**Background**
Builders of automation machines use air cylinders on axes that lift, clamp and feed. When the air fails, or the machine is stopped for safety, the load must stay where it is. They need a double-acting pneumatic cylinder with a built-in rod lock, hung on a centre trunnion so that it can swing with its linkage.

**Goals**
- 50 mm bore, 60 mm stroke (+1/0), and at least 850 N of push at 0.5 MPa.
- Moves a payload of 48 kg, also hanging, at rod speeds up to 1,000 mm/s, with soft stops that can be set at both ends.
- Without air, the lock holds a static 1,370 N in either direction, anywhere in the stroke, with no more than 0.5 mm of give.
- The lock is fully free at 0.3 MPa. With no air, a fitter can free it with an ordinary spanner and at most 10 N m.

**Constraints**
- Unlubricated factory air up to 1 MPa; -10 to 60 °C, indoors.
- The host's trunnion bushes are 15 mm (pins to e8), with 95 mm over the shoulders and 127 mm over the pin ends.
- The load's clevis takes an M18 x 1.5 male thread.
- The main air lines have G3/8 fittings and the lock line is 4 mm tube. All connections lie on one side, square to the pins, with port faces to ISO 16030.
- At most 330 mm long with the rod in, 85 mm high without fittings, and 4 kg.
- 3,000 a year. It sells at a middle price: cost matters, but a lock that slips costs more.
- The maker has a general machine shop and an assembly shop with presses and leak testing. It buys from the usual foundries, forges, moulders, sheet metal shops, spring makers, heat treaters, platers, and seal and fastener dealers.

## Design

**What the air and the load ask for**

A 50 mm bore has 1,963 mm², so 0.5 MPa gives 982 N of push and 1 MPa gives 1,963 N. The clevis thread is M18, so the rod is the next standard size, 20 mm. That leaves 1,649 mm² for the pull, or 825 N. The hanging 48 kg weighs 471 N, about half the push.

The first choice is where the lock sits. Behind the head cover it would be easy to reach, but it needs a rod through both ends. The push then falls to 825 N, below the 850 N asked. So the lock goes in front, round the working rod: a housing 70 mm square and 108 mm long, whose rear half is also the cylinder's front cover.

**Getting a big squeeze from a small piston**

I expect a friction of 0.25 between a phenolic lining and an oily rod. Holding 1,370 N then takes 1,370 / 0.25 = 5,480 N of squeeze. If a spring gave that directly, air at 0.3 MPa would need 18,300 mm² to lift it, a piston 152 mm across. The force has to be multiplied.

A plain 6 degree cone sliding on a split collet, with friction of 0.1, multiplies by 1 / tan(6° + 5.7°) = 4.8. The 438 N that my spring has to spare would then hold only about 530 N. With balls between cone and collet the wedge rolls, and the gain is 1 / tan 3° = 19. I take the balls.

The brake spring is 4.5 mm wire, 57 mm outside, with 2.5 working coils. Its rate is 11.5 N/mm, and pressed from 69 to 27 mm it gives 485 N. It pushes a hardened taper ring toward the rod tip. The ring's cone bears on nine 9 mm and nine 8 mm balls, which run in ground tracks on a slit shoe holder. Two rows spread the squeeze along the lining, and the smaller row follows the cone inward. With a new lining the ring goes 1.5 mm past the nip: (485 - 17 - 30 of seal drag) x 19 is about 8,300 N, of which I count on 8,200 after closing the holder. With 0.15 mm worn off I estimate 7,000 N. At 0.25 that holds about 2,040 and 1,750 N; the rated load needs friction of only 0.17 and 0.20. I estimate the worst ball stress at 3,920 MPa, against the 4,200 that ISO 76 allows, so ring and holder are 100Cr6, hardened and ground.

The shoe holder is 20.8 mm long in a room of 21 mm, between the end of the piston guide and a boss in the rod cover. That 0.2 mm is the lock's axial play. The lining is moulded into the holder, bored there and slit last, so it stays true to the ball tracks.

To release, air drives a 58 mm piston that slides on a 25 mm guide, an area of 2,151 mm². With the ring 2 mm back on its urethane bumper, the spring gives 508 N and the seals drag 30 N: 538 / 2,151 = 0.25 MPa. The spring chamber breathes through a sintered filter, so the piston does not work against trapped air or draw dust onto the lining.

For release by hand, a cam in the housing's side wall pushes the same piston. Its arm is at most 8.7 mm, so 538 N asks 4.7 N m before friction; I allow 8 N m on its 10 mm flats. The brake spring turns it back, so the lock closes when the spanner is let go.

**Stopping the piston**

The piston is 19.5 mm long in 80 mm between the cover spigots, which gives 60.5 mm, the middle of the tolerance. A 26 mm cushion ring on each side enters a lip seal and traps the air over about the last 19 mm. The air leaves past a needle screw in the side of each cover. I estimate that each cushion takes 4.5 J. That stops 8 kg from 1,000 mm/s (4.0 J), or 48 kg moving level from 420 mm/s (4.2 J), but 48 kg at 1,000 mm/s carries 24 J. At full speed the air in the 9 mm port ways runs at about 31 m/s, which is modest.

PTFE-lined bushings in the rod cover and in the guide, and an acetal ring on the piston, carry the rod. The bushings run dry, because grease beside the lining would cost holding force.

**Where the trunnion's load goes**

Pins welded to a 2.5 mm aluminium tube would pull its bore out of round. I hang the trunnion on the tie rods instead, clamped between nuts, with 0.2 mm of air round the tube. Each line of rod is in two lengths, joined by a long nut that also clamps the trunnion. At 1 MPa each pin carries 982 N; with the bush's centre 8 mm from the shoulder, the bending stress is 982 x 8 / 328 = 24 MPa. The trunnion is ductile iron, sand cast, with its pins ground on one axis.

The M8 rods are tightened to 7.5 N m, about 4.7 kN each, against 491 N each from the air. The front lengths screw 15 mm into the cast rod cover, where the threads see about 19 MPa of shear; I allow 50.

**Making three thousand a year**

The three covers have thick walls, threads and sealing bores. Cutting them from block turns a good part of the metal into chips, and pressure die casting tends to leave gas in heavy sections, just where I need tight bores. They are gravity die cast in A356, with draft on the outside, then machined on bores, spigots, holes and sealing faces. The top faces are milled flat and square to the port threads, so fittings seal without a recess.

The tube is drawn 6063-T6, bored and hard anodised. Tie rods are C45 wire with rolled threads. The round parts are turned, with the faces that must run true cut in one chucking. The ball cage has eight windows and two grooves, so it is moulded in acetal with four slides. Balls, seals, bushings, circlips, standard nuts and the elbow for the 4 mm tube are bought.

**Putting it together**

The rod cover is fitted out first, then the brake spring, then the wedge group on a mandrel of the rod's size. The front cover, already holding cam, guide and release piston, is pressed down against the spring until its four nuts are tight. With air on the lock port, the rod goes in from behind and pushes the mandrel out. Tube, tie rods, trunnion and head cover follow.

For service, the four rear nuts open the cylinder without touching the lock. The front nuts must come off in a press, and only once the piston rod is out: the spring behind them has up to 42 mm to expand. If the tie rods there ended 12 mm past their nuts, a spanner would let the cover fly, so all four stand 43 mm past them and hold their nuts until the spring is slack, whichever is undone first. Thread locker in the rod cover sees to it that the nuts turn and not the tie rods. With the piston rod still in, the shoe can grip it and keep the spring pressed after the nuts are off. The tie rods end beside the rod nut and leave the clevis a circle of 65 mm.

**Against the brief**

- Bore, stroke and push: bore and stroke are met, at 50 mm and 60.5 mm. The push is 982 N before friction, so the 850 N asked leaves 132 N for the drag of seals and bushings. That isn't shown yet, and must be measured before release.
- Payload, speed and soft stops: 48 kg (471 N against 825 N of pull) and 1,000 mm/s are each met, but the cylinder's own cushions miss them together. Lifting 48 kg by the pull at 0.5 MPa, the 354 N to spare would need 68 mm to reach 1,000 mm/s, more than the stroke; full speed there takes higher pressure (at 1 MPa, 20 mm). Above about 420 mm/s the full payload needs outside shock absorbers. Hanging and moving down, it adds 471 x 0.019 = 9 J over the cushion's length, twice the 4.5 J, so there it needs them at all but creeping speed. Two adjustable absorbers for the load's slide or lever are therefore packed with it, with 25 mm of stroke and rated for 100 J a stop. At 1 MPa, with weight and push both driving the load, one takes 24 + (1,963 + 471) x 0.025 = 85 J. The host's frame must carry its force, 3,400 N on average. The cushion energy is to be tested.
- Holding 1,370 N both ways: met by calculation, with 1,750 N on a worn lining; to be proved by a pull test, since it rests on the friction value.
- Give: met as drawn, with 21 - 20.8 = 0.2 mm of play against 0.5. The other 0.3 mm must cover the tolerances of holder, guide and both housing halves, still to be set on the drawings.
- Release: met at 0.25 MPa; the 0.3 allowed leaves 0.3 x 2,151 - 538 = 107 N for spring tolerance and extra drag. By hand about 8 N m of the 10 allowed, to be tested.
- 1 MPa: met; the tube's hoop stress is 1 x 25 / 2.5 = 10 MPa, where 6063-T6 yields at about 170, and the lock's air pulls 2,151 / 4 = 538 N on each tie rod of the front cover, against 4.7 kN of clamping.
- Dry air and -10 to 60 °C: nitrile and urethane seals and dry bushings are chosen for it; to be tested cold.
- Trunnion, rod thread, ports: met, with 15 e8 pins, 95 mm over the shoulders, 127 mm over the pin ends, M18 x 1.5, G3/8 ports with faces to ISO 16030 and the 4 mm elbow. All four openings are on the top face.
- Length 292 mm of 330, height 74 mm of 85, mass about 3.4 kg of 4: met.
- Price: not costed. Quotes at 3,000 a year, for the cylinder and what is packed with it, are needed before release.

There are three weak spots, and I accept only the last. At 1 MPa the piston can push 1,963 N, more than the lock's rating, so the host's valves must balance the pressures when it locks. With the hanging load that makes 2,434 N, so a spring-centred valve that feeds both sides is packed with it, and a regulator that offsets the weight. Centred at 1 MPa, the valve leaves the lock 1 x (1,963 - 1,649) = 314 N from the air, or 785 N with the load, before the regulator offsets any of it. The lining can't be seen: the ring uses 4.3 of its 5 mm at 0.15 mm of wear, so holding force needs a periodic check, at an interval that a wear test has yet to set. Past that wear the load can drop, so two marks milled beside the cam show where its arm meets the release piston, which sits further forward as the lining wears. With a new lining the notch in the cam's end gets to the short mark, at 46 degrees, before the spanner meets the spring. If it gets no further than the long mark, at 20 degrees, the lining must be replaced. They may be read only with the load propped, because turning the cam further frees the lock. And no key stops the two housing halves from turning on each other: that rests on the clamping and on the tie rods' play in their holes.

The absorbers and the valve with its regulator are bought and lie in the box, so the model that follows doesn't show them. A test of a locked stop at 1 MPa still holds up the cylinder's release.

design.py (build123d, millimetres) builds the pieces and their assembly, and ends with product, the parts list, where each made piece names the folder of its shop programs. Its other words: bodies: what moves as one, the first standing still; joins: how the copies of a body hold; joints: a tree, each at 0 in the pose drawn; after: joints that move first; holds_by: the pair that keeps a setting, or hand, or load; flexible: thin and springy; stops: copies that meet at the end of a range; followers: pushed along until they touch; springs: their two ends; order: each copy with the way it comes from, and how far; show: about six seconds of the product at work; stands: false if it is held, hung or bolted down; mounted: what a wall, door or bench holds; pushed: stays until it is moved on; part_of: the larger machine; in_place: wound, tied or threaded where it sits; carries: the load of its use; yearly: how many are made in a year; spec: the ratings, loads, sizes and flows of such a product; drives: what moves each axis; tools: tool points with their payload. Part 1 of 2:

FILE: design.py
"""Pneumatic tie-rod cylinder with a spring-applied rod lock and a centre trunnion: bore 50, stroke 60, 1 MPa.

Every piece on the rod's axis is built along its own z, which points from the rod tip to the head; its y points to the port face.
Sizes that end in _AT are stations along the rod, measured from the front face of the lock housing.
"""
from math import acos, asin, atan2, copysign, cos, degrees, hypot, radians, sin, tan

from build123d import *


# Cylinder
BORE, STROKE, ROD_D = 50, 60, 20
AXIS_HEIGHT = 37
SIDE, TIE_SQUARE = 70, 52
FRONT_L, ROD_COVER_L, TUBE_L, HEAD_L = 53, 55, 90, 30
TUBE_D = 55
TUBE_AT = FRONT_L + ROD_COVER_L
HEAD_AT = TUBE_AT + TUBE_L
LEAD, BREAK = 0.5, 0.3  # lead-in chamfers and broken edges
ROD_CLEAR_D = 20.6

# Threads: major diameter, pitch, tapping drill. G threads to ISO 228, M threads to ISO 261
M5_FINE, M8, M12_FINE, M18_FINE = (5, 0.5, 4.5), (8, 1.25, 6.8), (12, 1.25, 10.8), (18, 1.5, 16.5)
G1_8, G1_4, G3_8 = (9.73, 0.907, 8.8), (13.16, 1.337, 11.8), (16.66, 1.337, 15.25)

# Lock housing, outside
HOUSING_DRAFT = 1
SEAM_R, FRONT_R, REAR_R = 5, 6, 8.5
ARM_W, NUT_RECESS, FRONT_EDGE = 32, 8.5, 1.2
NOSE_D, NOSE_L = 40, 10
COLLAR_D, COLLAR_L = 57, 1
TIE_HOLE_D, TIE_TAP_DEPTH, TIE_DRILL_DEPTH = 8.5, 17, 21
FACE_POCKET_W, FACE_POCKET_IN, FACE_POCKET_OUT, FACE_POCKET_DEPTH = 22, 22.5, 30, 6

# Ports to ISO 16030. Each cover's top face is milled flat and square to its threads, so fittings seal on it without a recess.
# Thread, station, offset across, sealing land, tapped depth, drilled depth
RELEASE_PORT = (G1_8, 20, -15, 15, 7.5, 9)
VENT_PORT = (G1_4, 76, -13, 19, 11, 13.5)
RETRACT_PORT = (G3_8, 95, 12, 23, 11.5, 14)
EXTEND_PORT = (G3_8, 211, 0, 23, 11.5, 14)
AIR_WAY_D, RELEASE_WAY_D = 9, 4
# The vent is blind, behind the spring chamber, which breathes through the filter in its floor and two crossing holes
ELEMENT_D, ELEMENT_T, VENT_WAY_D, VENT_HOLE_D, VENT_HOLE_RISE = 8, 3, 4, 3, 11

# Front cover, inside
SEAL_LIP_D, SEAL_GROOVE_D, SEAL_GROOVE_W, WIPER_AT = 25, 28, 5, -8.5
GUIDE_SEAT_D, CAM_POCKET_AT, CAM_POCKET_W, CAM_POCKET_R = 28, 11, 42, 4.5
RELEASE_BORE, CHAMBER_AT, RELEASE_BORE_END = 58, 25, 40
CAVITY_D, PILOT_D, PILOT_L = 59, 62, 4  # the brake spring swells by 1 as it is pressed
CAM_AT, CAM_RISE, CAM_D, CAM_WASHER_SEAT, CAM_WASHER_SEAT_D = 18, 9, 12, 32.5, 21

# Rod cover, inside
CORE_DRAFT, CAST_R = 2, 1.5
STOP_AT, STOP_D = 66, 30  # the boss that stops shoe holder and retainer
SPRING_SEAT_AT, BUMPER_SEAT_AT, BUMPER_SEAT_D = 68, 69, 48
BUSH_AT, BUSH_D, BUSH_L, ROD_SEAL_W = 67.5, 23, 12, 4.5
ROD_SEAL_AT = BUSH_AT + BUSH_L

# Both cylinder covers: spigot, tube gasket, cushion
SPIGOT_D, SPIGOT_L = 49.9, 5
GASKET_GROOVE_D, GASKET_GROOVE_W, GASKET_LAND = 47.6, 2, 1.2
CUSHION_BORE, CUSHION_GROOVE_D, CUSHION_GROOVE_W, CUSHION_LIP = 29, 33, 4, 1.5
FRONT_NEEDLE_AT, REAR_NEEDLE_AT = 98, 207
NEEDLE_BORE, NEEDLE_BORE_FLOOR, NEEDLE_THREAD_END, NEEDLE_SEAT, NEEDLE_SEAT_D = 8, 26, 18.5, 16, 2.5  # radii from the rod's axis
BLEED_D, BLEED_R = 1.5, 18.2
NEEDLE_TIP, NEEDLE_HEAD, NEEDLE_TOP, NEEDLE_LIFT, NEEDLE_KEY, NEEDLE_SOCKET = 15, 27.5, 32, 0.75, 2.5, 2.5

# Head cover
PLATE_FROM, PLATE_TO, PLATE_SIDE, PLATE_R = 7, 22, 69, 8.5
HEAD_PARTING, HEAD_DRAFT, HEAD_EDGE = 8.5, 1, 1.2
PORT_BOSS_D, NEEDLE_BOSS_D, BOSS_BLEND, HEAD_PORT_FACE = 25, 14, 4, 34.6
TAIL_D, TAIL_L = 40, 6
HEAD_POCKET_W, HEAD_POCKET_IN, HEAD_POCKET_OUT = 26, 21, 31.5
HEAD_POCKET_DEPTHS = (6, 14, 19, 19)  # port side, needle side, bottom, far side
HEAD_CHAMBER_END = 32.5

# Trunnion: the pins are 15 e8 over their zinc, and swing in the host machine's bushes
TRUNNION_AT, TRUNNION_T, TRUNNION_SIDE, TRUNNION_R = 153, 22, 74, 12
TRUNNION_DRAFT, TRUNNION_EDGE, TRUNNION_BORE = 2, 2, 55.4
SHOULDER_D, SHOULDER_SPAN, SHOULDER_BLEND, PIN_D, PIN_SPAN = 21, 95, 6, 14.95, 127

# Tie rods: rolled threads on 9/32 inch wire; start, length, front thread, rear thread
TIE_WIRE = 7.14
UNIT_ROD, FRONT_ROD, REAR_ROD = (-42, 110, 54, 15), (92, 80, 15, 41), (173, 58.5, 13, 13)  # the unit's rods hold their nuts until the brake spring is slack
NUT_AF, NUT_T, THIN_NUT_T, LONG_NUT_L, WASHER_D, WASHER_T = 13, 6.8, 5, 17, 14.8, 2  # at 7.5 N m the thin front nuts' threads bear 55 MPa

# Rod and piston
ROD_TIP_AT, ROD_END_L, ROD_THREAD_L = -58, 35, 32  # M18 x 1.5 for a rod eye or clevis
CENTRE_D = 4  # centre hole in the rod's rear end
FLATS_AF, FLATS_L, ROD_ROLL = 18, 7, 22
ROD_NUT_AT, ROD_NUT_AF, ROD_NUT_T = -50.5, 27, 11
PISTON_D, PISTON_L, PISTON_DISH_D, DISH, STEM_D = 49.4, 19.5, 40, 1, 14
FULL_STROKE = TUBE_L - 2 * SPIGOT_L - PISTON_L  # from cover to cover; the nominal stroke is 60 +1/0
SEAL_W, SEAL_PLAY = 3.2, 0.3  # both piston seals, and their end play
PISTON_SEAL_Z, PISTON_SEAL_W, PISTON_SEAL_ROOT = 4.5, SEAL_W + SEAL_PLAY, 42
WEAR_Z, WEAR_W, WEAR_ROOT = 11.5, 5, 47
# Each cushion traps the air over the last 19 of the stroke and takes about 4.5 J at 0.5 MPa: 8 kg at 1000 mm/s, or 48 kg at 420 mm/s
CUSHION_D, CUSHION_L, CUSHION_TAPER, STEM_THREAD_L = 26, 25, 2.5, 12.5
PISTON_AT = HEAD_AT - SPIGOT_L - PISTON_L
STEM_AT = PISTON_AT + DISH - CUSHION_L
PISTON_NUT_AT = PISTON_AT + PISTON_L - DISH + CUSHION_L
ROD_L = PISTON_NUT_AT + STEM_THREAD_L - ROD_TIP_AT

# Lock. The brake spring gives 485 N at 11.5 N/mm, the two seals drag 30 N, and the release piston has 2151 mm2: it grips at 0.20 MPa and is free at 0.24.
# The balls roll between cone and holder, so they go half as far as the ring and multiply its force by 1 / tan(CONE / 2) = 19.
# New, the ring goes 1.5 past the nip and the shoe is pressed with 8200 N; with 0.15 worn off the lining it goes 4.3 of its 5, and presses with 7000 N.
# At the lining's friction of 0.25 on an oiled rod that holds 2040 and 1750 N; the rated 1370 N needs 0.17 and 0.20.
# A ball bears 490 N at most: 3920 MPa on the cone and 2260 in its track, where ISO 76 allows 4200. The cone is ground within 1 minute, so that both rows share.
# It is drawn with the balls just nipped and the slit holder still open
GUIDE_D, GUIDE_L, GUIDE_FOOT_L, GUIDE_GASKET_Z = 25, 45, 12, 7
GUIDE_BUSH_L, GUIDE_BUSH_AT = 10, 0.5  # the bushing lies below the guide's face, so that the guide itself seats in the cover
RELEASE_AT, RELEASE_L, RELEASE_TRAVEL = 30, 7, 2
RELEASE_HUB_D, RELEASE_HUB_L, RELEASE_TAIL_L = 31, 12.5, 5
RELEASE_BUSH_D, RELEASE_BUSH_L, RELEASE_SEAL_Z, RELEASE_SEAL_ROOT, RELEASE_RING_Z = 28, 20, 1.5, 52, 9.7
RING_AT = RELEASE_AT + RELEASE_L
RING_D, RING_L, RING_FLANGE_D, RING_FLANGE_L, RING_MOUTH, CONE = 47.4, 28, 57.2, 4, 44, 6
CIRCLIP_Z, CIRCLIP_T, CIRCLIP_W, CIRCLIP_GROOVE_D = 1.2, 1.5, 2.3, 45.2  # snap ring SB 44
HOLDER_D, HOLDER_L, HOLDER_LIP_D, HOLDER_LIP, SLIT = 26.2, 20.8, 22, 1, 2
TRACK_D, TRACK_R = 25.4, 4.7  # across the roots of the ball tracks, and their radius
HOLDER_AT = (GUIDE_L + STOP_AT - HOLDER_L) / 2
SHOE_D, SHOE_BORE, SHOE_L = 23, ROD_D + 0.06, HOLDER_L - 2 * HOLDER_LIP  # released, it is 0.1 wider than the rod
OIL_GROOVES, OIL_GROOVE_W, OIL_GROOVE_D = 3, 1, 21  # they scrape the rod's oil film into the slit
BALLS, LARGE_BALL, SMALL_BALL, LARGE_ROW_AT = 9, 9, 8, 50.2  # the slit lies between two tracks
SMALL_ROW_AT = LARGE_ROW_AT + (LARGE_BALL - SMALL_BALL) / 2 * (1 + 1 / cos(radians(CONE))) / tan(radians(CONE))
ROWS = ((LARGE_BALL, LARGE_ROW_AT), (SMALL_BALL, SMALL_ROW_AT))
BALL_ANGLES = [(k + 0.5) * 360 / BALLS for k in range(BALLS)]
RETAINER_AT, RETAINER_L, RETAINER_BORE, RETAINER_GAP, POCKET_PLAY = 44.2, 21.3, 32.8, 0.6, 0.2
RETAINER_LIP_D, RETAINER_LIP, POCKET_DRIFT = 27, 1.5, 0.6  # the balls drift sideways with their tracks as the holder closes
CLIP_WIRE, CLIP_LEAN, CLIP_ARC = 0.8, 50, 345
SPRING_D, SPRING_WIRE, SPRING_COILS, SPRING_FREE = 57, 4.5, 2.5, 69  # ends closed and ground, solid at 20.3
SPRING_AT = RING_AT + RING_FLANGE_L
PRELOAD_WIRE, PRELOAD_PITCH, PRELOAD_SINK = 2, 4, 0.45
PRELOAD_TURNS = [(20.8, 0), (19.8, PRELOAD_PITCH), (18.8, PRELOAD_PITCH), (17.8, 0)]  # radius and pitch of each half turn
PRELOAD_SEAT_AT = RING_AT + CIRCLIP_Z + CIRCLIP_T
PRELOAD_AT = RETAINER_AT + PRELOAD_SINK - PRELOAD_WIRE - PRELOAD_PITCH  # drawn at its free length, with its ends sunk into circlip and retainer
BUMPER_D, BUMPER_BORE, BUMPER_T, TOOTH_RING_D, TOOTH_RING_T = 47.5, 36, 2, 39, 0.3
LEVER_W, LEVER_T, LEVER_L, CAM_L, CAM_AF, CAM_FLATS_L = 13, 5, 17, 23, 10, 6.5
FLANK_R, FLANK_DROP = 15, 2  # the lever's working face, and how far below the shaft its centre lies
FLANK_SET = FLANK_R - LEVER_W / 2
CAM_GASKET_Z, CAM_WASHER_T, CAM_CLIP_D, CAM_CLIP_T, CAM_PLAY = 7, 2, 9, 1.1, 0.2  # the gasket seals outside the release cylinder's bore
CAM_CLIP_Z = CAM_WASHER_SEAT - CAM_POCKET_W / 2 + CAM_WASHER_T + CAM_PLAY
CAM_BACK = round(degrees(asin((CAM_POCKET_AT - CAM_AT + LEVER_W / 2) / LEVER_L)), 1)
CAM_OPEN = round(degrees(acos((CAM_AT + FLANK_R - RELEASE_AT - RELEASE_TRAVEL) / hypot(FLANK_SET, FLANK_DROP)) - atan2(FLANK_DROP, FLANK_SET)), 1)
# Wear marks: the cam's angle where its arm meets the release piston, and the mark's length, with the ring 1.5 past the nip (new) and 4.3 (worn out)
WEAR_MARKS = [(round(degrees(acos((CAM_AT + FLANK_R - RELEASE_AT + past) / hypot(FLANK_SET, FLANK_DROP)) - atan2(FLANK_DROP, FLANK_SET)), 1), length)
              for past, length in ((1.5, 4), (4.3, 8))]
MARK_W, MARK_FLOOR = 1, 34.1  # about 0.4 deep in the cover's side

# O-rings, NBR: bore and cord
O_RINGS = {"Piston gasket": (13.5, 1.5), "Tube gasket": (47.5, 1.5), "Needle seal": (6, 1), "Guide gasket": (25.5, 1.5),
           "Release inner seal": (24.5, 2), "Cam gasket": (9.5, 1.5)}

# Fittings
CAP_FLANGE_T, CAP_WALL, CAP_TAB_D, CAP_DOME = 1, 1.4, 5, 2
CAP_RIBS, CAP_RIB_W = 12, 0.8
LARGE_CAP, SMALL_CAP = (G3_8, 20, 5.5), (G1_4, 16, 5)  # port, flange, depth
ELBOW_HEIGHT, ELBOW_D, ELBOW_BARREL_D, ELBOW_REACH, ELBOW_SWING, ELBOW_THREAD_L = 19, 9.5, 11, 17.5, 7, 5
LABEL_AT, LABEL_L, LABEL_ARC = 114, 21, 84

BASE = (Align.CENTER, Align.CENTER, Align.MIN)
TOP = (Align.CENTER, Align.CENTER, Align.MAX)
TIE_POINTS = [(x * TIE_SQUARE / 2, y * TIE_SQUARE / 2) for x, y in ((-1, 1), (1, 1), (1, -1), (-1, -1))]


def half_section(points):
    """The half section through (radius, z) points, to be revolved about z; a third number rounds that corner."""
    with BuildSketch(Plane.XZ, mode=Mode.PRIVATE) as section:
        with BuildLine():
            Polyline(*[corner[:2] for corner in points], close=True)
        make_face()
        for r, z, rounding in (corner for corner in points if len(corner) == 3):
            fillet(vertices().sort_by_distance((r, z, 0))[0], rounding)
    return section.sketch


def turned(points):
    with BuildPart(mode=Mode.PRIVATE) as part:
        revolve(half_section(points), Axis.Z)
    return part.part


def groove(top_d, root_d, start, width):
    """The corners of a square groove, from start onward."""
    return [(top_d / 2, start), (root_d / 2, start), (root_d / 2, start + width), (top_d / 2, start + width)]


def housing_side(station):
    """Width of the lock housing, which is drafted both ways from its seam."""
    return SIDE - 2 * abs(station - FRONT_L) * tan(radians(HOUSING_DRAFT))


def port_height(port):
    """Height of the top face above the rod's axis at a port."""
    return HEAD_PORT_FACE if port is EXTEND_PORT else housing_side(port[1]) / 2


def port_lean(port):
    """How far the top face, and a port with it, leans toward the head."""
    return 0 if port is EXTEND_PORT else copysign(HOUSING_DRAFT, port[1] - FRONT_L)


def port_plane(port, origin_at):
    """The mouth of a port, on a cover whose origin is at that station."""
    lean = radians(port_lean(port))
    return Plane((port[2], port_height(port), port[1] - origin_at), x_dir=(0, -sin(lean), cos(lean)), z_dir=(0, cos(lean), sin(lean)))


def side_plane(z, rise=0):
    """A plane through the cover's middle that looks at the side of cam and needles."""
    return Plane((0, rise, z), x_dir=(0, 0, 1), z_dir=(-1, 0, 0))


def cone_radius(station):
    """Radius of the taper ring's cone where it touches both rows of balls."""
    return TRACK_D / 2 + LARGE_BALL / 2 * (1 + 1 / cos(radians(CONE))) - (station - LARGE_ROW_AT) * tan(radians(CONE))


def clip_place(ball, row_at):
    """Radius and station of the wire clip that lies on the front of a row of balls."""
    reach = (ball + CLIP_WIRE) / 2
    return (TRACK_D + ball) / 2 + reach * cos(radians(CLIP_LEAN)), row_at - reach * sin(radians(CLIP_LEAN))


def port_hole(port, origin_at, way_d, way_end):
    """Thread, tapping hole and air way of a port."""
    (major, _, core), _, _, _, tapped, drilled = port
    with BuildPart(port_plane(port, origin_at), mode=Mode.PRIVATE) as hole:
        Cylinder(major / 2, 2 * tapped)
        Cylinder(core / 2, drilled, align=TOP)
        Cylinder(way_d / 2, port_height(port) - way_end, align=TOP)
    return hole.part


def needle_hole(z, side, spigot_face):
    """Bore, thread, chamber and seat of a cushion needle, and the bleed hole from the spigot's face."""
    with BuildPart(mode=Mode.PRIVATE) as hole:
        for d, floor in ((NEEDLE_BORE, NEEDLE_BORE_FLOOR), (M5_FINE[0], NEEDLE_THREAD_END), (M5_FINE[2], NEEDLE_SEAT), (NEEDLE_SEAT_D, ROD_D / 2)):
            with Locations(side_plane(z).offset(floor)):
                Cylinder(d / 2, SIDE / 2, align=BASE)
        with Locations(side_plane(z).offset(side - LEAD)):
            Cone(NEEDLE_BORE / 2, NEEDLE_BORE / 2 + 2 * LEAD, 2 * LEAD, align=BASE)
        with Locations((-BLEED_R, 0, (z + spigot_face) / 2)):
            Cylinder(BLEED_D / 2, abs(z - spigot_face))
    return hole.part


def tie_holes(face, depth):
    """Four clearance holes, countersunk at the face where the tie rods enter."""
    radius, lead = TIE_HOLE_D / 2, copysign(LEAD, depth)
    hole = turned([(0, face), (radius + LEAD, face), (radius, face + lead), (radius, face + depth), (0, face + depth)])
    return [Pos(x, y) * hole for x, y in TIE_POINTS]


def nut_recesses(z):
    """The four corner recesses of a cover, round the tie rod nuts."""
    room = (TIE_SQUARE - ARM_W) / 2
    with BuildSketch(Plane.XY.offset(z), mode=Mode.PRIVATE) as corners:
        with GridLocations(ARM_W + 3 * room, ARM_W + 3 * room, 2, 2):
            RectangleRounded(3 * room, 3 * room, room)
    return corners.sketch


def arm_pocket(z, angle, width, inner, outer):
    """A coring pocket in one arm of a cover's end face."""
    with BuildSketch(Plane.XY.offset(z), mode=Mode.PRIVATE) as pocket:
        with PolarLocations((inner + outer) / 2, 1, angle):
            RectangleRounded(outer - inner, width, 2.5)
    return pocket.sketch


def front_cover_skin():
    """The cast outside of the front cover."""
    with BuildPart(mode=Mode.PRIVATE) as recesses:
        extrude(nut_recesses(NUT_RECESS), -NUT_RECESS - 1, taper=-CORE_DRAFT)
        fillet(recesses.edges().group_by(Axis.Z)[-1], CAST_R)
    with BuildPart(mode=Mode.PRIVATE) as skin:
        with BuildSketch():
            RectangleRounded(housing_side(0), housing_side(0), FRONT_R)
        with BuildSketch(Plane.XY.offset(FRONT_L)):
            RectangleRounded(SIDE, SIDE, SEAM_R)
        loft(ruled=True)
        add(recesses.part, mode=Mode.SUBTRACT)
        sides = [face for face in skin.faces() if face.bounding_box().size.Z > FRONT_L - NUT_RECESS - CAST_R - 1]
        rim = [edge for side in sides for edge in side.edges() if edge.bounding_box().max.Z < NUT_RECESS + 1]
        fillet([*rim, *skin.faces().sort_by(Axis.Z)[0].edges()], FRONT_EDGE)
        for angle in range(0, 360, 90):
            extrude(arm_pocket(0, angle, FACE_POCKET_W, FACE_POCKET_IN, FACE_POCKET_OUT), FACE_POCKET_DEPTH, taper=5, mode=Mode.SUBTRACT)
        fillet(skin.edges().filter_by_position(Axis.Z, FACE_POCKET_DEPTH - 0.01, FACE_POCKET_DEPTH + 0.01), 1.5)
    return skin.part


FRONT_PILOT = [(PILOT_D / 2 - 0.03 - LEAD, FRONT_L + PILOT_L), (PILOT_D / 2 - 0.03, FRONT_L + PILOT_L - LEAD), (PILOT_D / 2 - 0.03, FRONT_L)]
FRONT_BORE = [(CAVITY_D / 2, FRONT_L + PILOT_L), (CAVITY_D / 2, RELEASE_BORE_END + 2), (RELEASE_BORE / 2, RELEASE_BORE_END), (RELEASE_BORE / 2, CHAMBER_AT)]
GUIDE_SEAT = [(GUIDE_SEAT_D / 2 + LEAD, CAM_POCKET_AT), (GUIDE_SEAT_D / 2, CAM_POCKET_AT - 1.5), (GUIDE_SEAT_D / 2, 0), (ROD_CLEAR_D / 2, 0)]
NOSE = [(NOSE_D / 2 - 1, -NOSE_L), (NOSE_D / 2, 1 - NOSE_L), (NOSE_D / 2, 0)]


def make_front_cover():
    with BuildPart() as cover:
        add(front_cover_skin())
        revolve(half_section([(0, -NOSE_L), *NOSE, (0, 0)]), Axis.Z)
        revolve(half_section([(0, FRONT_L + PILOT_L), *FRONT_PILOT, (0, FRONT_L)]), Axis.Z)
        # Release cylinder, cam pocket, guide seat and wiper groove
        revolve(half_section([(0, FRONT_L + PILOT_L), *FRONT_BORE, (0, CHAMBER_AT)]), Axis.Z, mode=Mode.SUBTRACT)
        with BuildSketch(Plane.XY.offset(CAM_POCKET_AT)):
            RectangleRounded(CAM_POCKET_W, CAM_POCKET_W, CAM_POCKET_R)
        extrude(amount=CHAMBER_AT - CAM_POCKET_AT, mode=Mode.SUBTRACT)
        revolve(half_section([(0, CAM_POCKET_AT), *GUIDE_SEAT, (ROD_CLEAR_D / 2, WIPER_AT), (SEAL_LIP_D / 2, WIPER_AT), (SEAL_LIP_D / 2, -NOSE_L), (0, -NOSE_L)]), Axis.Z, mode=Mode.SUBTRACT)
        with Locations((0, 0, WIPER_AT)):
            Cylinder(SEAL_GROOVE_D / 2, SEAL_GROOVE_W, align=BASE, mode=Mode.SUBTRACT)
        add(tie_holes(FRONT_L, -FRONT_L), mode=Mode.SUBTRACT)
        # Cam bearing and washer seat
        with Locations(side_plane(CAM_AT, CAM_RISE).offset(CAM_WASHER_SEAT)):
            Cylinder(CAM_D / 2, CAM_WASHER_SEAT - CAM_POCKET_W / 2 + 1, align=TOP, mode=Mode.SUBTRACT)
            Cylinder(CAM_WASHER_SEAT_D / 2, 5, align=BASE, mode=Mode.SUBTRACT)
        with Locations(side_plane(CAM_AT, CAM_RISE).offset(CAM_POCKET_W / 2)):
            Cone(CAM_D / 2 + BREAK, CAM_D / 2, BREAK, align=BASE, mode=Mode.SUBTRACT)
        # Wear marks round the washer seat
        for angle, length in WEAR_MARKS:
            with Locations(side_plane(CAM_AT, CAM_RISE).offset(MARK_FLOOR).location * Rot(0, 0, angle - 90) * Pos(CAM_WASHER_SEAT_D / 2 + 1 + length / 2, 0, 0)):
                Box(length, MARK_W, 2, align=BASE, mode=Mode.SUBTRACT)
        add(port_hole(RELEASE_PORT, 0, RELEASE_WAY_D, CAM_POCKET_W / 2 - 2), mode=Mode.SUBTRACT)
    return cover.part


def rod_cover_skin():
    """The cast outside of the rod cover."""
    block = ROD_COVER_L - COLLAR_L
    with BuildPart(mode=Mode.PRIVATE) as skin:
        with BuildSketch():
            RectangleRounded(SIDE, SIDE, SEAM_R)
        with BuildSketch(Plane.XY.offset(block)):
            RectangleRounded(housing_side(FRONT_L + block), housing_side(FRONT_L + block), REAR_R)
        loft(ruled=True)
        fillet(skin.faces().sort_by(Axis.Z)[-1].edges(), 2)
        with Locations((0, 0, block)):
            Cone(COLLAR_D / 2 + 0.5, COLLAR_D / 2, COLLAR_L, align=BASE)
        fillet(skin.edges(Select.LAST).filter_by(GeomType.CIRCLE).group_by(Axis.Z)[0], CAST_R)
        # The retract port's sealing land runs on into the round of the rear edge
        with Locations(port_plane(RETRACT_PORT, FRONT_L)):
            Cylinder(RETRACT_PORT[3] / 2, 2, align=TOP)
    return skin.part


def spring_cavity():
    """The cast room round the brake spring."""
    seat = SPRING_SEAT_AT - FRONT_L
    return [(CAVITY_D / 2 + seat * tan(radians(CORE_DRAFT)), 0), (CAVITY_D / 2, seat, 1)]


def spigot(seat, way):
    """A tube spigot from its end to the tube's seat."""
    return [(SPIGOT_D / 2 - 0.3, seat + way * SPIGOT_L), (SPIGOT_D / 2, seat + way * (SPIGOT_L - 0.8)), (SPIGOT_D / 2, seat)]


PILOT_RECESS = [(PILOT_D / 2 + 0.3, 0), (PILOT_D / 2, 0.3), (PILOT_D / 2, PILOT_L + 0.5)]
FRONT_CHAMBER_AT = ROD_SEAL_AT + SEAL_GROOVE_W + CUSHION_LIP
# Cushion chamber, seal lip, bushing seat and its shoulder, all bored from the spigot's end
ROD_COVER_BORE = [(d / 2, at - FRONT_L) for d, at in (
    (CUSHION_BORE, TUBE_AT + SPIGOT_L), (CUSHION_BORE, FRONT_CHAMBER_AT), (SEAL_LIP_D, FRONT_CHAMBER_AT), (SEAL_LIP_D, ROD_SEAL_AT), (BUSH_D + 2 * BREAK, ROD_SEAL_AT),
    (BUSH_D, ROD_SEAL_AT - 0.8), (BUSH_D, BUSH_AT), (ROD_CLEAR_D, BUSH_AT), (ROD_CLEAR_D, STOP_AT))]


def make_rod_cover():
    stop, seat, floor = (at - FRONT_L for at in (STOP_AT, SPRING_SEAT_AT, BUMPER_SEAT_AT))
    end = ROD_COVER_L + SPIGOT_L
    with BuildPart() as cover:
        add(rod_cover_skin())
        nose = spigot(ROD_COVER_L, 1)
        gasket = groove(SPIGOT_D, GASKET_GROOVE_D, ROD_COVER_L + GASKET_LAND + GASKET_GROOVE_W, -GASKET_GROOVE_W)
        revolve(half_section([(0, end), *nose[:2], *gasket, nose[2], (0, ROD_COVER_L)]), Axis.Z)
        # Spring chamber and the recess for the front cover
        revolve(half_section([(0, 0), *spring_cavity(), (BUMPER_SEAT_D / 2, seat), (BUMPER_SEAT_D / 2, floor), (STOP_D / 2, floor), (STOP_D / 2, stop), (0, stop)]), Axis.Z, mode=Mode.SUBTRACT)
        revolve(half_section([(0, 0), *PILOT_RECESS, (0, PILOT_RECESS[-1][1])]), Axis.Z, mode=Mode.SUBTRACT)
        # Bushing seat, rod seal groove, cushion chamber and cushion seal groove
        revolve(half_section([(0, end), *ROD_COVER_BORE, (0, stop)]), Axis.Z, mode=Mode.SUBTRACT)
        with Locations((0, 0, ROD_SEAL_AT - FRONT_L)):
            Cylinder(SEAL_GROOVE_D / 2, SEAL_GROOVE_W, align=BASE, mode=Mode.SUBTRACT)
        with Locations((0, 0, end - CUSHION_LIP)):
            Cylinder(CUSHION_GROOVE_D / 2, CUSHION_GROOVE_W, align=TOP, mode=Mode.SUBTRACT)
        # Tie rod threads in both faces
        for z, align in ((0, BASE), (ROD_COVER_L - COLLAR_L, TOP)):
            with Locations(*[(x, y, z) for x, y in TIE_POINTS]):
                Cylinder(M8[0] / 2, TIE_TAP_DEPTH, align=align, mode=Mode.SUBTRACT)
                Cylinder(M8[2] / 2, TIE_DRILL_DEPTH, align=align, mode=Mode.SUBTRACT)
        add(port_hole(RETRACT_PORT, FRONT_L, AIR_WAY_D, 0), mode=Mode.SUBTRACT)
        # Vent, the filter's seat, and the hole from the spring chamber
        add(port_hole(VENT_PORT, FRONT_L, VENT_WAY_D, VENT_HOLE_RISE - VENT_HOLE_D / 2), mode=Mode.SUBTRACT)
        with Locations(port_plane(VENT_PORT, FRONT_L)):
            Cylinder(ELEMENT_D / 2, VENT_PORT[5] + ELEMENT_T, align=TOP, mode=Mode.SUBTRACT)
        with Locations((VENT_PORT[2], VENT_HOLE_RISE, floor)):
            Cylinder(VENT_HOLE_D / 2, VENT_PORT[1] - BUMPER_SEAT_AT, align=BASE, mode=Mode.SUBTRACT)
        add(needle_hole(FRONT_NEEDLE_AT - FRONT_L, housing_side(FRONT_NEEDLE_AT) / 2, end), mode=Mode.SUBTRACT)
    return cover.part


def head_boss(plane, d, behind):
    """The round front of a boss whose axis lies so far behind the lug plate's front, and which is blended into it."""
    with BuildPart(mode=Mode.PRIVATE) as boss:
        with BuildSketch(plane):
            Circle(d / 2)
            with Locations((-behind, 0)):
                Rectangle(d, 2 * d, align=(Align.MIN, Align.CENTER))
            fillet(vertices().filter_by(lambda v: abs(v.X + behind) < 0.01 and abs(v.Y) < d / 2), BOSS_BLEND)
            Rectangle(2 * d, ARM_W - 4, mode=Mode.INTERSECT)
        extrude(amount=SIDE)
    return boss.part


def head_cover_skin():
    """The outside of the head cover: collar, lug plate, four arms with their pockets, bosses, tail and the milled port face."""
    parting = Plane.XY.offset(HEAD_PARTING)
    port, needle = EXTEND_PORT[1] - HEAD_AT, REAR_NEEDLE_AT - HEAD_AT
    with BuildPart(mode=Mode.PRIVATE) as arms:
        with BuildSketch(parting):
            Rectangle(SIDE, SIDE)
            add(nut_recesses(0), mode=Mode.SUBTRACT)
            fillet([v for v in vertices() if max(abs(v.X), abs(v.Y)) > SIDE / 2 - 0.1], 1.5)
        outline = arms.pending_faces[0]
        extrude(amount=HEAD_L - HEAD_PARTING, taper=HEAD_DRAFT)
        fillet(arms.faces().sort_by(Axis.Z)[-1].edges(), 0.8)
        with BuildPart(mode=Mode.PRIVATE) as front:
            with Locations((0, 0, PLATE_FROM)):
                Box(2 * SIDE, 2 * SIDE, HEAD_L, align=BASE)
            add(head_boss(Plane((0, 0, port), x_dir=(0, 0, 1), z_dir=(0, 1, 0)), PORT_BOSS_D, port - PLATE_FROM))
            add(head_boss(side_plane(needle), NEEDLE_BOSS_D, needle - PLATE_FROM))
            extrude(outline, -HEAD_PARTING, taper=2 * HEAD_DRAFT, mode=Mode.INTERSECT)
            fillet(front.edges().filter_by(lambda e: e.bounding_box().max.Z < PLATE_FROM + 0.01 and min(max(abs(v.X), abs(v.Y)) for v in e.vertices()) > SIDE / 2 - 1), HEAD_EDGE)
        add(front.part)
    with BuildPart(mode=Mode.PRIVATE) as recesses:
        extrude(nut_recesses(HEAD_PARTING), HEAD_L, taper=-HEAD_DRAFT)
        split(bisect_by=Plane.XY.offset(PLATE_TO))
        fillet(recesses.edges().group_by(Axis.Z)[0], CAST_R)
    with BuildPart(mode=Mode.PRIVATE) as skin:
        with BuildSketch(parting) as plate:
            RectangleRounded(PLATE_SIDE, PLATE_SIDE, PLATE_R)
        extrude(amount=PLATE_TO - HEAD_PARTING, taper=HEAD_DRAFT)
        extrude(plate.sketch, PLATE_FROM - HEAD_PARTING, taper=2 * HEAD_DRAFT)
        fillet(skin.faces().filter_by(Plane.XY).edges(), HEAD_EDGE)
        # Coves between the plate and the arms
        extrude(skin.faces().sort_by(Axis.Z)[-1], CAST_R - 0.1, taper=45)
        add(recesses.part, mode=Mode.SUBTRACT)
        add(arms.part)
        Cone(COLLAR_D / 2, COLLAR_D / 2 + 0.3, HEAD_PARTING, align=BASE)
        fillet(skin.edges().filter_by(lambda e: (e @ 0.5).Z > 0.1 and all(abs(hypot((e @ t).X, (e @ t).Y) - COLLAR_D / 2) < 0.4 for t in (0, 0.5, 1)) and e.geom_type != GeomType.LINE), CAST_R)
        with Locations((0, 0, HEAD_L)):
            Cone(TAIL_D / 2, TAIL_D / 2 - 0.2, TAIL_L, align=BASE)
        fillet(skin.edges(Select.LAST).filter_by(GeomType.CIRCLE).group_by(Axis.Z)[0], 0.8)
        fillet(skin.faces().sort_by(Axis.Z)[-1].edges(), CAST_R)
        for k, depth in enumerate(HEAD_POCKET_DEPTHS):
            extrude(arm_pocket(HEAD_L, 90 + 90 * k, HEAD_POCKET_W, HEAD_POCKET_IN, HEAD_POCKET_OUT), -depth, taper=3, mode=Mode.SUBTRACT)
            fillet(skin.edges(Select.LAST).group_by(Axis.Z)[0], 1)
        split(bisect_by=port_plane(EXTEND_PORT, HEAD_AT), keep=Keep.BOTTOM)
    return skin.part


def make_head_cover():
    with BuildPart() as cover:
        add(head_cover_skin())
        nose = spigot(0, -1)
        gasket = groove(SPIGOT_D, GASKET_GROOVE_D, -GASKET_LAND - GASKET_GROOVE_W, GASKET_GROOVE_W)
        revolve(half_section([(0, -SPIGOT_L), *nose[:2], *gasket, nose[2], (0, 0)]), Axis.Z)
        with Locations((0, 0, -SPIGOT_L)):
            Cylinder(CUSHION_BORE / 2, SPIGOT_L + HEAD_CHAMBER_END, align=BASE, mode=Mode.SUBTRACT)
        with Locations((0, 0, CUSHION_LIP - SPIGOT_L)):
            Cylinder(CUSHION_GROOVE_D / 2, CUSHION_GROOVE_W, align=BASE, mode=Mode.SUBTRACT)
        add(tie_holes(PLATE_FROM, HEAD_L), mode=Mode.SUBTRACT)
        add(port_hole(EXTEND_PORT, HEAD_AT, AIR_WAY_D, ROD_D / 2), mode=Mode.SUBTRACT)
        add(needle_hole(REAR_NEEDLE_AT - HEAD_AT, SIDE / 2, -SPIGOT_L), mode=Mode.SUBTRACT)
    return cover.part


TUBE_LEAD = (0.4, 1)  # lead-in for the seals


def make_tube():
    with BuildPart() as tube:
        Cylinder(TUBE_D / 2, TUBE_L, align=BASE)
        mouth, depth = BORE / 2 + TUBE_LEAD[0], TUBE_LEAD[1]
        revolve(half_section([(0, 0), (mouth, 0), (BORE / 2, depth), (BORE / 2, TUBE_L - depth), (mouth, TUBE_L), (0, TUBE_L)]), Axis.Z, mode=Mode.SUBTRACT)
    return tube.part


def trunnion_skin():
    """The cast block with its two shoulders, centred on the pin axis."""
    with BuildPart(mode=Mode.PRIVATE) as skin:
        with BuildSketch():
            RectangleRounded(TRUNNION_SIDE, TRUNNION_SIDE, TRUNNION_R)
        extrude(amount=TRUNNION_T / 2, both=True, taper=TRUNNION_DRAFT)
        fillet(skin.faces().filter_by(Plane.XY).edges(), TRUNNION_EDGE)
        # Each shoulder flares into the block's side, above and below
        for way in (1, -1):
            for angle in range(75, -1, -15):
                with BuildSketch(Plane.YZ.offset(way * (TRUNNION_SIDE / 2 - 0.6 + SHOULDER_BLEND * (1 - sin(radians(angle)))))):
                    Ellipse(SHOULDER_D / 2 + SHOULDER_BLEND * (1 - cos(radians(angle))), SHOULDER_D / 2)
            loft()
            extrude(skin.faces().sort_by(Axis.X)[-1 if way > 0 else 0], (SHOULDER_SPAN - TRUNNION_SIDE) / 2 + 0.6 - SHOULDER_BLEND)
    return skin.part


def make_trunnion():
    with BuildPart() as trunnion:
        add(trunnion_skin())
        Cylinder(PIN_D / 2, PIN_SPAN, rotation=(0, 90, 0))
        ends = trunnion.faces().sort_by(Axis.X)
        chamfer(ends[0].edges() + ends[-1].edges(), 1)
        Hole(TRUNNION_BORE / 2)
        chamfer(trunnion.edges(Select.LAST).filter_by(GeomType.CIRCLE), BREAK)
        add(tie_holes(-TRUNNION_T / 2, TRUNNION_T), mode=Mode.SUBTRACT)
    return trunnion.part


def tie_rod(sizes):
    _, length, front, rear = sizes
    with BuildPart() as rod:
        Cylinder(TIE_WIRE / 2, length, align=BASE)
        Cylinder(M8[0] / 2, front, align=BASE)
        with Locations((0, 0, length)):
            Cylinder(M8[0] / 2, rear, align=TOP)
        ends = rod.faces().sort_by(Axis.Z)
        chamfer(ends[0].edges() + ends[-1].edges(), LEAD)
    return rod.part


def make_unit_tie_rod():
    return tie_rod(UNIT_ROD)


def make_front_tie_rod():
    return tie_rod(FRONT_ROD)


def make_rear_tie_rod():
    return tie_rod(REAR_ROD)


def nut_chamfer(across):
    """The 30 degree chamfer over a nut's corners."""
    land, past = across / 2 - 0.1, 0.6 * across
    return [(land, 0), (past, (past - land) * tan(radians(30)))]


def hex_nut(across, thick, thread_d):
    with BuildPart() as nut:
        with BuildSketch():
            RegularPolygon(across / 2, 6, major_radius=False)
        extrude(amount=thick)
        revolve(half_section([(0, 0), *nut_chamfer(across), *[(r, thick - z) for r, z in nut_chamfer(across)[::-1]], (0, thick)]), Axis.Z, mode=Mode.INTERSECT)
        Hole(thread_d / 2)
    return nut.part


def make_long_nut():
    return hex_nut(NUT_AF, LONG_NUT_L, M8[0])


ROD_GROUND_D = ROD_D - 0.06  # f8 over its chrome
STEM_Z, STEM_THREAD_Z = STEM_AT - ROD_TIP_AT, PISTON_NUT_AT - ROD_TIP_AT - 4
ROD_FRONT = [(M18_FINE[0] / 2 - 1.2, 0), (M18_FINE[0] / 2, 1.2), (M18_FINE[0] / 2, ROD_END_L), (ROD_GROUND_D / 2, ROD_END_L + 2)]
ROD_REAR = [(M12_FINE[0] / 2 - 1, ROD_L), (M12_FINE[0] / 2, ROD_L - 1), (M12_FINE[0] / 2, STEM_THREAD_Z), (STEM_D / 2 - 0.02, STEM_THREAD_Z - 2),
            (STEM_D / 2 - 0.02, STEM_Z), (ROD_D / 2 - 0.3, STEM_Z), (ROD_GROUND_D / 2, STEM_Z - 0.3)]


def make_piston_rod():
    with BuildPart() as rod:
        revolve(half_section([(0, 0), *ROD_FRONT, *ROD_REAR[::-1], (CENTRE_D / 2, ROD_L), (0, ROD_L - CENTRE_D / 2 / tan(radians(30)))]), Axis.Z)
        with Locations((0, 0, ROD_END_L)), GridLocations(FLATS_AF + 4, 0, 2, 1):
            Box(4, ROD_D, FLATS_L, align=BASE, mode=Mode.SUBTRACT)
    return rod.part


PISTON_RIM = [(PISTON_D / 2 - LEAD, 0), (PISTON_D / 2, LEAD)]
PISTON_DISH = [(PISTON_DISH_D / 2, 0), (PISTON_DISH_D / 2 - DISH, DISH), (STEM_D / 2 + LEAD, DISH), (STEM_D / 2, DISH + LEAD)]
PISTON_GASKET_D = STEM_D + 2.3


def make_piston():
    """Its rim lands on the covers; the dish in each face lets the air in behind it."""
    front = [*PISTON_DISH[::-1], *PISTON_RIM]
    grooves = [*groove(PISTON_D, PISTON_SEAL_ROOT, PISTON_SEAL_Z, PISTON_SEAL_W), *groove(PISTON_D, WEAR_ROOT, WEAR_Z, WEAR_W)]
    with BuildPart() as piston:
        revolve(half_section([*front, *grooves, *[(r, PISTON_L - z) for r, z in front[::-1]]]), Axis.Z)
        with Locations((0, 0, PISTON_L / 2)):
            Cylinder(PISTON_GASKET_D / 2, GASKET_GROOVE_W, mode=Mode.SUBTRACT)
    return piston.part


CUSHION_NOSE = [(CUSHION_D / 2 - 1, 0), (CUSHION_D / 2, CUSHION_TAPER)]


def make_cushion_ring():
    with BuildPart() as ring:
        revolve(half_section([(0, 0), *CUSHION_NOSE, (CUSHION_D / 2, CUSHION_L), (0, CUSHION_L)]), Axis.Z)
        Hole(STEM_D / 2)
        chamfer(ring.edges(Select.LAST).filter_by(GeomType.CIRCLE), LEAD)
    return ring.part


def slit_ring(outside, inside, length, slit):
    with BuildPart() as ring:
        with BuildSketch():
            Circle(outside / 2)
            Circle(inside / 2, mode=Mode.SUBTRACT)
            Rectangle(outside, slit, align=(Align.MIN, Align.CENTER), mode=Mode.SUBTRACT)
        extrude(amount=length)
    return ring.part


NEEDLE_STEM_D, NEEDLE_CONE, NEEDLE_THREAD = 3.2, 15, (20, 26)
NEEDLE_SHUT = NEEDLE_SEAT + NEEDLE_LIFT
NEEDLE_RELIEF = (M5_FINE[0], 4.2, NEEDLE_THREAD[1], NEEDLE_HEAD - NEEDLE_THREAD[1])  # passes the cover's thread as the needle shuts
NEEDLE_POINT = [(NEEDLE_SEAT_D / 2 - (NEEDLE_SHUT - NEEDLE_TIP) * tan(radians(NEEDLE_CONE)), NEEDLE_TIP),
                (NEEDLE_STEM_D / 2, NEEDLE_SHUT + (NEEDLE_STEM_D - NEEDLE_SEAT_D) / 2 / tan(radians(NEEDLE_CONE))),
                (NEEDLE_STEM_D / 2, NEEDLE_THREAD[0]), (M5_FINE[0] / 2 - BREAK, NEEDLE_THREAD[0]), (M5_FINE[0] / 2, NEEDLE_THREAD[0] + BREAK),
                (M5_FINE[0] / 2, NEEDLE_HEAD), (NEEDLE_BORE / 2 - 0.35, NEEDLE_HEAD), (NEEDLE_BORE / 2 - 0.05, NEEDLE_HEAD + 0.3)]
NEEDLE_GROOVE = (NEEDLE_BORE - 0.1, NEEDLE_BORE - 1.6, NEEDLE_HEAD + 1, 1.4)


def make_cushion_needle():
    with BuildPart() as needle:
        outline = [(0, NEEDLE_TIP), *NEEDLE_POINT, *groove(*NEEDLE_GROOVE), (NEEDLE_GROOVE[0] / 2, NEEDLE_TOP), (0, NEEDLE_TOP)]
        revolve(half_section([(r, z - NEEDLE_TIP) for r, z in outline]), Axis.Z)
        revolve(half_section([(r, z - NEEDLE_TIP) for r, z in groove(*NEEDLE_RELIEF)]), Axis.Z, mode=Mode.SUBTRACT)
        with BuildSketch(Plane.XY.offset(NEEDLE_TOP - NEEDLE_TIP)):
            RegularPolygon(NEEDLE_KEY / 2, 6, major_radius=False)
        extrude(amount=-NEEDLE_SOCKET, mode=Mode.SUBTRACT)
    return needle.part


GUIDE_FOOT = [(GUIDE_SEAT_D / 2 - LEAD, 0), (GUIDE_SEAT_D / 2 + 0.025, 1), (GUIDE_SEAT_D / 2 + 0.025, GUIDE_FOOT_L)]
GUIDE_STEM = [(GUIDE_D / 2 - LEAD, GUIDE_L), (GUIDE_D / 2 - 0.025, GUIDE_L - 1.5), (GUIDE_D / 2 - 0.025, GUIDE_FOOT_L)]
GUIDE_BORE = [(BUSH_D / 2 + 0.3, 0), (BUSH_D / 2, 0.8), (BUSH_D / 2, GUIDE_BUSH_AT + GUIDE_BUSH_L), (ROD_CLEAR_D / 2, GUIDE_BUSH_AT + GUIDE_BUSH_L)]
GUIDE_GROOVE = (GUIDE_SEAT_D + 0.05, GUIDE_SEAT_D - 2.3, GUIDE_GASKET_Z, GASKET_GROOVE_W)


def make_piston_guide():
    with BuildPart() as guide:
        revolve(half_section([*GUIDE_FOOT[:2], *groove(*GUIDE_GROOVE), GUIDE_FOOT[2], *GUIDE_STEM[::-1], (ROD_CLEAR_D / 2, GUIDE_L), *GUIDE_BORE[::-1]]), Axis.Z)
    return guide.part


RELEASE_D, RELEASE_END = RELEASE_BORE - 0.3, RELEASE_L + RELEASE_TAIL_L
RELEASE_FRONT = [(RELEASE_HUB_D / 2, -RELEASE_HUB_L), (RELEASE_HUB_D / 2, 0), (RELEASE_D / 2 - LEAD, 0), (RELEASE_D / 2, LEAD)]
RELEASE_REAR = [(RELEASE_HUB_D / 2 - BREAK, RELEASE_END), (RELEASE_HUB_D / 2, RELEASE_END - BREAK), (RELEASE_HUB_D / 2, RELEASE_L),
                (RELEASE_D / 2 - LEAD, RELEASE_L), (RELEASE_D / 2, RELEASE_L - LEAD)]
RELEASE_INSIDE = [(RELEASE_BUSH_D / 2 + 0.3, -RELEASE_HUB_L), (RELEASE_BUSH_D / 2, 0.8 - RELEASE_HUB_L), (RELEASE_BUSH_D / 2, RELEASE_BUSH_L - RELEASE_HUB_L),
                  (GUIDE_D / 2 + 0.15, RELEASE_BUSH_L - RELEASE_HUB_L), (GUIDE_D / 2 + 0.15, RELEASE_END)]
RELEASE_GROOVE = (RELEASE_D, RELEASE_SEAL_ROOT, RELEASE_SEAL_Z, PISTON_SEAL_W)
RELEASE_INNER_GROOVE = (GUIDE_D + 0.3, GUIDE_D + 3.5, RELEASE_RING_Z - 1.3, 2.6)  # a light squeeze of 11%, for low drag


def make_release_piston():
    with BuildPart() as piston:
        revolve(half_section([*RELEASE_FRONT, *groove(*RELEASE_GROOVE), *RELEASE_REAR[::-1], *RELEASE_INSIDE[::-1]]), Axis.Z)
        revolve(half_section(groove(*RELEASE_INNER_GROOVE)), Axis.Z, mode=Mode.SUBTRACT)
    return piston.part


RING_CONE = [(RING_MOUTH / 2, (cone_radius(RING_AT) - RING_MOUTH / 2) / tan(radians(CONE))), (cone_radius(RING_AT + RING_L), RING_L)]
RING_INSIDE = [(RING_MOUTH / 2 + BREAK, 0), (RING_MOUTH / 2, BREAK), *RING_CONE]
RING_ROOT_R = 0.4
RING_OUTSIDE = [(RING_D / 2 - LEAD, RING_L), (RING_D / 2, RING_L - LEAD), (RING_D / 2, RING_FLANGE_L), (RING_FLANGE_D / 2, RING_FLANGE_L)]
RING_GROOVE = (RING_MOUTH, CIRCLIP_GROOVE_D, CIRCLIP_Z, CIRCLIP_T + 0.1)


def make_taper_ring():
    with BuildPart() as ring:
        revolve(half_section([*RING_INSIDE, *RING_OUTSIDE, (RING_FLANGE_D / 2, LEAD), (RING_FLANGE_D / 2 - LEAD, 0)]), Axis.Z)
        fillet(ring.edges().filter_by(GeomType.CIRCLE).sort_by_distance((RING_D / 2, 0, RING_FLANGE_L))[0], RING_ROOT_R)
        revolve(half_section(groove(*RING_GROOVE)), Axis.Z, mode=Mode.SUBTRACT)
    return ring.part


def saw_cut(width, length):
    """A slit along a sleeve, on its +x side."""
    return Box(SIDE / 2, width, length, align=(Align.MIN, Align.CENTER, Align.MIN), mode=Mode.PRIVATE)


RETAINER_INSIDE = [(RETAINER_BORE / 2 + 0.3, 0), (RETAINER_BORE / 2, RETAINER_L - RETAINER_LIP), (RETAINER_LIP_D / 2, RETAINER_L - RETAINER_LIP), (RETAINER_LIP_D / 2, RETAINER_L)]
RETAINER_OUTSIDE = [(r - RETAINER_GAP, z) for r, z in (
    (cone_radius(RETAINER_AT + RETAINER_L), RETAINER_L), (RING_MOUTH / 2, RING_AT + RING_CONE[0][1] - RETAINER_AT), (RING_MOUTH / 2, 0))]
CLIP_GROOVES = [(RING_MOUTH, 2 * r - CLIP_WIRE - 0.1, at - RETAINER_AT - 0.5, 1) for r, at in (clip_place(*row) for row in ROWS)]


def window_way(angle):
    """Which of the retainer's four windows a ball lies in, and enters by."""
    return 90 * round(angle / 90) % 360


def window_places(ball, way):
    """Where a row's balls lie across the window that opens that way."""
    return [(TRACK_D + ball) / 2 * sin(radians(angle - way)) for angle in BALL_ANGLES if window_way(angle) == way % 360]


def make_ball_retainer():
    """A cage with four scalloped windows for each row."""
    with BuildPart() as retainer:
        revolve(half_section([*RETAINER_INSIDE, *RETAINER_OUTSIDE]), Axis.Z)
        for sizes in CLIP_GROOVES:
            revolve(half_section(groove(*sizes)), Axis.Z, mode=Mode.SUBTRACT)
        for ball, row_at in ROWS:
            for way in range(0, 360, 90):
                places = window_places(ball, way)
                with BuildSketch(Plane(Pos(0, 0, row_at - RETAINER_AT) * Rot(0, 0, way) * Plane.YZ.location)):
                    with Locations(*[(place, 0) for place in places]):
                        SlotCenterToCenter(2 * POCKET_DRIFT, ball + POCKET_PLAY)
                    with Locations((min(places), 0)):
                        Rectangle(max(places) - min(places), 0.8 * ball, align=(Align.MIN, Align.CENTER))
                extrude(amount=RING_MOUTH, mode=Mode.SUBTRACT)
    return retainer.part


HOLDER_END = [(HOLDER_LIP_D / 2 + BREAK, 0), (HOLDER_LIP_D / 2, BREAK)]
SHOE_SEAT = (HOLDER_LIP_D, SHOE_D, HOLDER_LIP, SHOE_L)


def make_shoe_holder():
    """A slit sleeve with a ground track for each pair of balls; its two lips key the lining."""
    with BuildPart() as holder:
        revolve(half_section([(HOLDER_D / 2, 0), *HOLDER_END, *groove(*SHOE_SEAT), *[(r, HOLDER_L - z) for r, z in HOLDER_END[::-1]], (HOLDER_D / 2, HOLDER_L)]), Axis.Z)
        with PolarLocations(TRACK_D / 2 + TRACK_R, BALLS, BALL_ANGLES[0]):
            Cylinder(TRACK_R, HOLDER_L, align=BASE, mode=Mode.SUBTRACT)
        add(saw_cut(SLIT, HOLDER_L), mode=Mode.SUBTRACT)
    return holder.part


SHOE_INSIDE = [(SHOE_BORE / 2 + LEAD, 0), (SHOE_BORE / 2, 2 * LEAD), (SHOE_BORE / 2, SHOE_L - 2 * LEAD), (SHOE_BORE / 2 + LEAD, SHOE_L)]
SHOE_GROOVES = [(SHOE_BORE, OIL_GROOVE_D, (k + 1) * SHOE_L / (OIL_GROOVES + 1) - OIL_GROOVE_W / 2, OIL_GROOVE_W) for k in range(OIL_GROOVES)]

def make_brake_shoe():
    """The friction lining, moulded into the holder and bored there. Without a rod it closes by 0.26 at most, a strain of 0.6%, and springs back."""
    with BuildPart() as shoe:
        revolve(half_section([(SHOE_D / 2, 0), *SHOE_INSIDE, (SHOE_D / 2, SHOE_L)]), Axis.Z)
        for sizes in SHOE_GROOVES:
            revolve(half_section(groove(*sizes)), Axis.Z, mode=Mode.SUBTRACT)
        add(saw_cut(SLIT, SHOE_L), mode=Mode.SUBTRACT)
    return shoe.part


def ball_clip(row):
    with BuildPart() as clip:
        with BuildSketch(Plane.XZ), Locations((clip_place(*row)[0], 0)):
            Circle(CLIP_WIRE / 2)
        revolve(axis=Axis.Z, revolution_arc=CLIP_ARC)
    return clip.part


def make_large_ball_clip():
    return ball_clip(ROWS[0])


def make_small_ball_clip():
    return ball_clip(ROWS[1])


def plain_ring(outside, inside, length):
    with BuildPart() as ring:
        Cylinder(outside / 2, length, align=BASE)
        Hole(inside / 2)
    return ring.part


def make_brake_spring():
    return plain_ring(SPRING_D, SPRING_D - 2 * SPRING_WIRE, SPRING_SEAT_AT - SPRING_AT)


def make_preload_spring():
    """A conical spring whose coils nest; free, it is 1.5 longer than its room, and keeps the balls on the cone with the rod pointing down."""
    tip, way, halves = Vector(PRELOAD_TURNS[0][0], 0, PRELOAD_WIRE / 2), 1, []
    for radius, pitch in PRELOAD_TURNS:
        halves += [tip + (way * radius * (cos(radians(a)) - 1), way * radius * sin(radians(a)), pitch * a / 360) for a in range(0, 180, 10)]
        tip, way = tip + (-2 * way * radius, 0, pitch / 2), -way
    with BuildPart() as spring:
        with BuildLine():
            wire = Spline(*halves, tip)
        with BuildSketch(Plane(wire @ 0, z_dir=wire % 0)):
            Circle(PRELOAD_WIRE / 2)
        sweep(is_frenet=True)
    return spring.part


CAM_SHAFT_D = CAM_D - 0.06
CAM_GROOVES = ((CAM_SHAFT_D, CAM_D - 2.4, CAM_GASKET_Z, GASKET_GROOVE_W), (CAM_SHAFT_D, CAM_CLIP_D, CAM_CLIP_Z, CAM_CLIP_T + 0.05))


def make_release_cam():
    """8 N m on the flats, 60 N on their spanner, free the lock; the turn ends when the taper ring meets its bumper."""
    with BuildPart() as cam:
        with BuildSketch():
            with Locations((0, -FLANK_DROP)):
                Rectangle(LEVER_W, LEVER_L - FLANK_DROP, align=(Align.CENTER, Align.MAX))
            with Locations((-FLANK_SET, -FLANK_DROP)):
                Circle(FLANK_R, mode=Mode.INTERSECT)
            fillet(vertices().group_by(Axis.Y)[0], 1)
            Rectangle(LEVER_W, FLANK_DROP, align=(Align.CENTER, Align.MAX))
            Circle(LEVER_W / 2)
        extrude(amount=-LEVER_T)
        revolve(half_section([(0, 0), (CAM_SHAFT_D / 2, 0), *groove(*CAM_GROOVES[0]), *groove(*CAM_GROOVES[1]), (CAM_SHAFT_D / 2, CAM_L - LEAD), (CAM_SHAFT_D / 2 - LEAD, CAM_L), (0, CAM_L)]), Axis.Z)
        with Locations((0, 0, CAM_L)), GridLocations(CAM_AF + 4, 0, 2, 1):
            Box(4, CAM_D, CAM_FLATS_L, align=TOP, mode=Mode.SUBTRACT)
        # A notch in the end, in line with the arm, points to the cover's wear marks
        with Locations((0, 0, CAM_L)):
            Box(MARK_W, CAM_D / 2, 0.4, align=(Align.CENTER, Align.MAX, Align.MAX), mode=Mode.SUBTRACT)
    return cam.part


# Bought parts
def port_cap(sizes):
    """A shipping plug with a flange, a pull tab and a domed floor; the thread's crests bite its ribs. z = 0 is the flange's underside."""
    (major, _, core), flange, depth = sizes
    well, floor = core / 2 - 0.3 - CAP_WALL, CAP_FLANGE_T - depth
    with BuildPart() as cap:
        with BuildSketch():
            with PolarLocations(core / 2, CAP_RIBS):
                Rectangle(2, CAP_RIB_W)
        extrude(amount=-depth, taper=1)
        revolve(half_section([(0, 0), (major / 2 + 0.07, 0), (major / 2, 3 - depth), (core / 2 - 0.4, 1 - depth), (0, 1 - depth)]), Axis.Z, mode=Mode.INTERSECT)
        Cone(core / 2 - 0.3, core / 2 - 0.1, depth, align=TOP)
        fillet(cap.faces().sort_by(Axis.Z)[0].edges(), 1)
        with BuildSketch():
            Circle(flange / 2)
            with Locations((flange / 2, 0)):
                SlotCenterToCenter(3, CAP_TAB_D)
        extrude(amount=CAP_FLANGE_T)
        with BuildSketch(Plane.XZ):
            with BuildLine():
                Polyline((0, floor + CAP_DOME), (0, CAP_FLANGE_T), (well + 0.7, CAP_FLANGE_T), (well + 0.3, CAP_FLANGE_T - 0.4), (well, floor))
                TangentArc((0, floor + CAP_DOME), (well, floor), tangent=(1, 0))
            make_face()
        revolve(axis=Axis.Z, mode=Mode.SUBTRACT)
    return cap.part


def make_large_port_cap():
    return port_cap(LARGE_CAP)


def make_small_port_cap():
    return port_cap(SMALL_CAP)


def make_wear_ring():
    return slit_ring(BORE - 0.2, WEAR_ROOT, WEAR_W - 0.2, SLIT)


def make_vent_element():
    with BuildPart() as element:
        Cylinder(ELEMENT_D / 2 + 0.02, ELEMENT_T, align=TOP)
        chamfer(element.edges().filter_by(GeomType.CIRCLE), BREAK)
    return element.part


def o_ring(name):
    bore, cord = O_RINGS[name]
    with BuildPart() as ring:
        Torus((bore + cord) / 2, cord / 2)
    return ring.part


def ball(d):
    with BuildPart() as sphere:
        Sphere(d / 2)
    return sphere.part


def lip_seal(inside, outside, width, wiper=(), lip=0.3):
    """A U-ring with its heel on z = 0; both lips stand proud of their seats."""
    a, b = inside / 2, outside / 2
    return turned([*wiper, (b - 0.1, 0), (b + lip, width - 0.6), (b, width), (b - 1, width), ((a + b) / 2, width - 1.5), (a + 1, width), (a, width), (a - lip, width - 0.6), (a + 0.2, 0)])


def make_wiper_seal():
    rod, mouth, nose = ROD_D / 2, SEAL_LIP_D / 2 - 0.2, -NOSE_L - WIPER_AT
    return lip_seal(ROD_D, SEAL_GROOVE_D, ROD_SEAL_W, [(rod + 0.2, nose), (rod - 0.2, nose - 2), (rod + 0.7, nose - 2), (mouth, nose), (mouth, 0)])
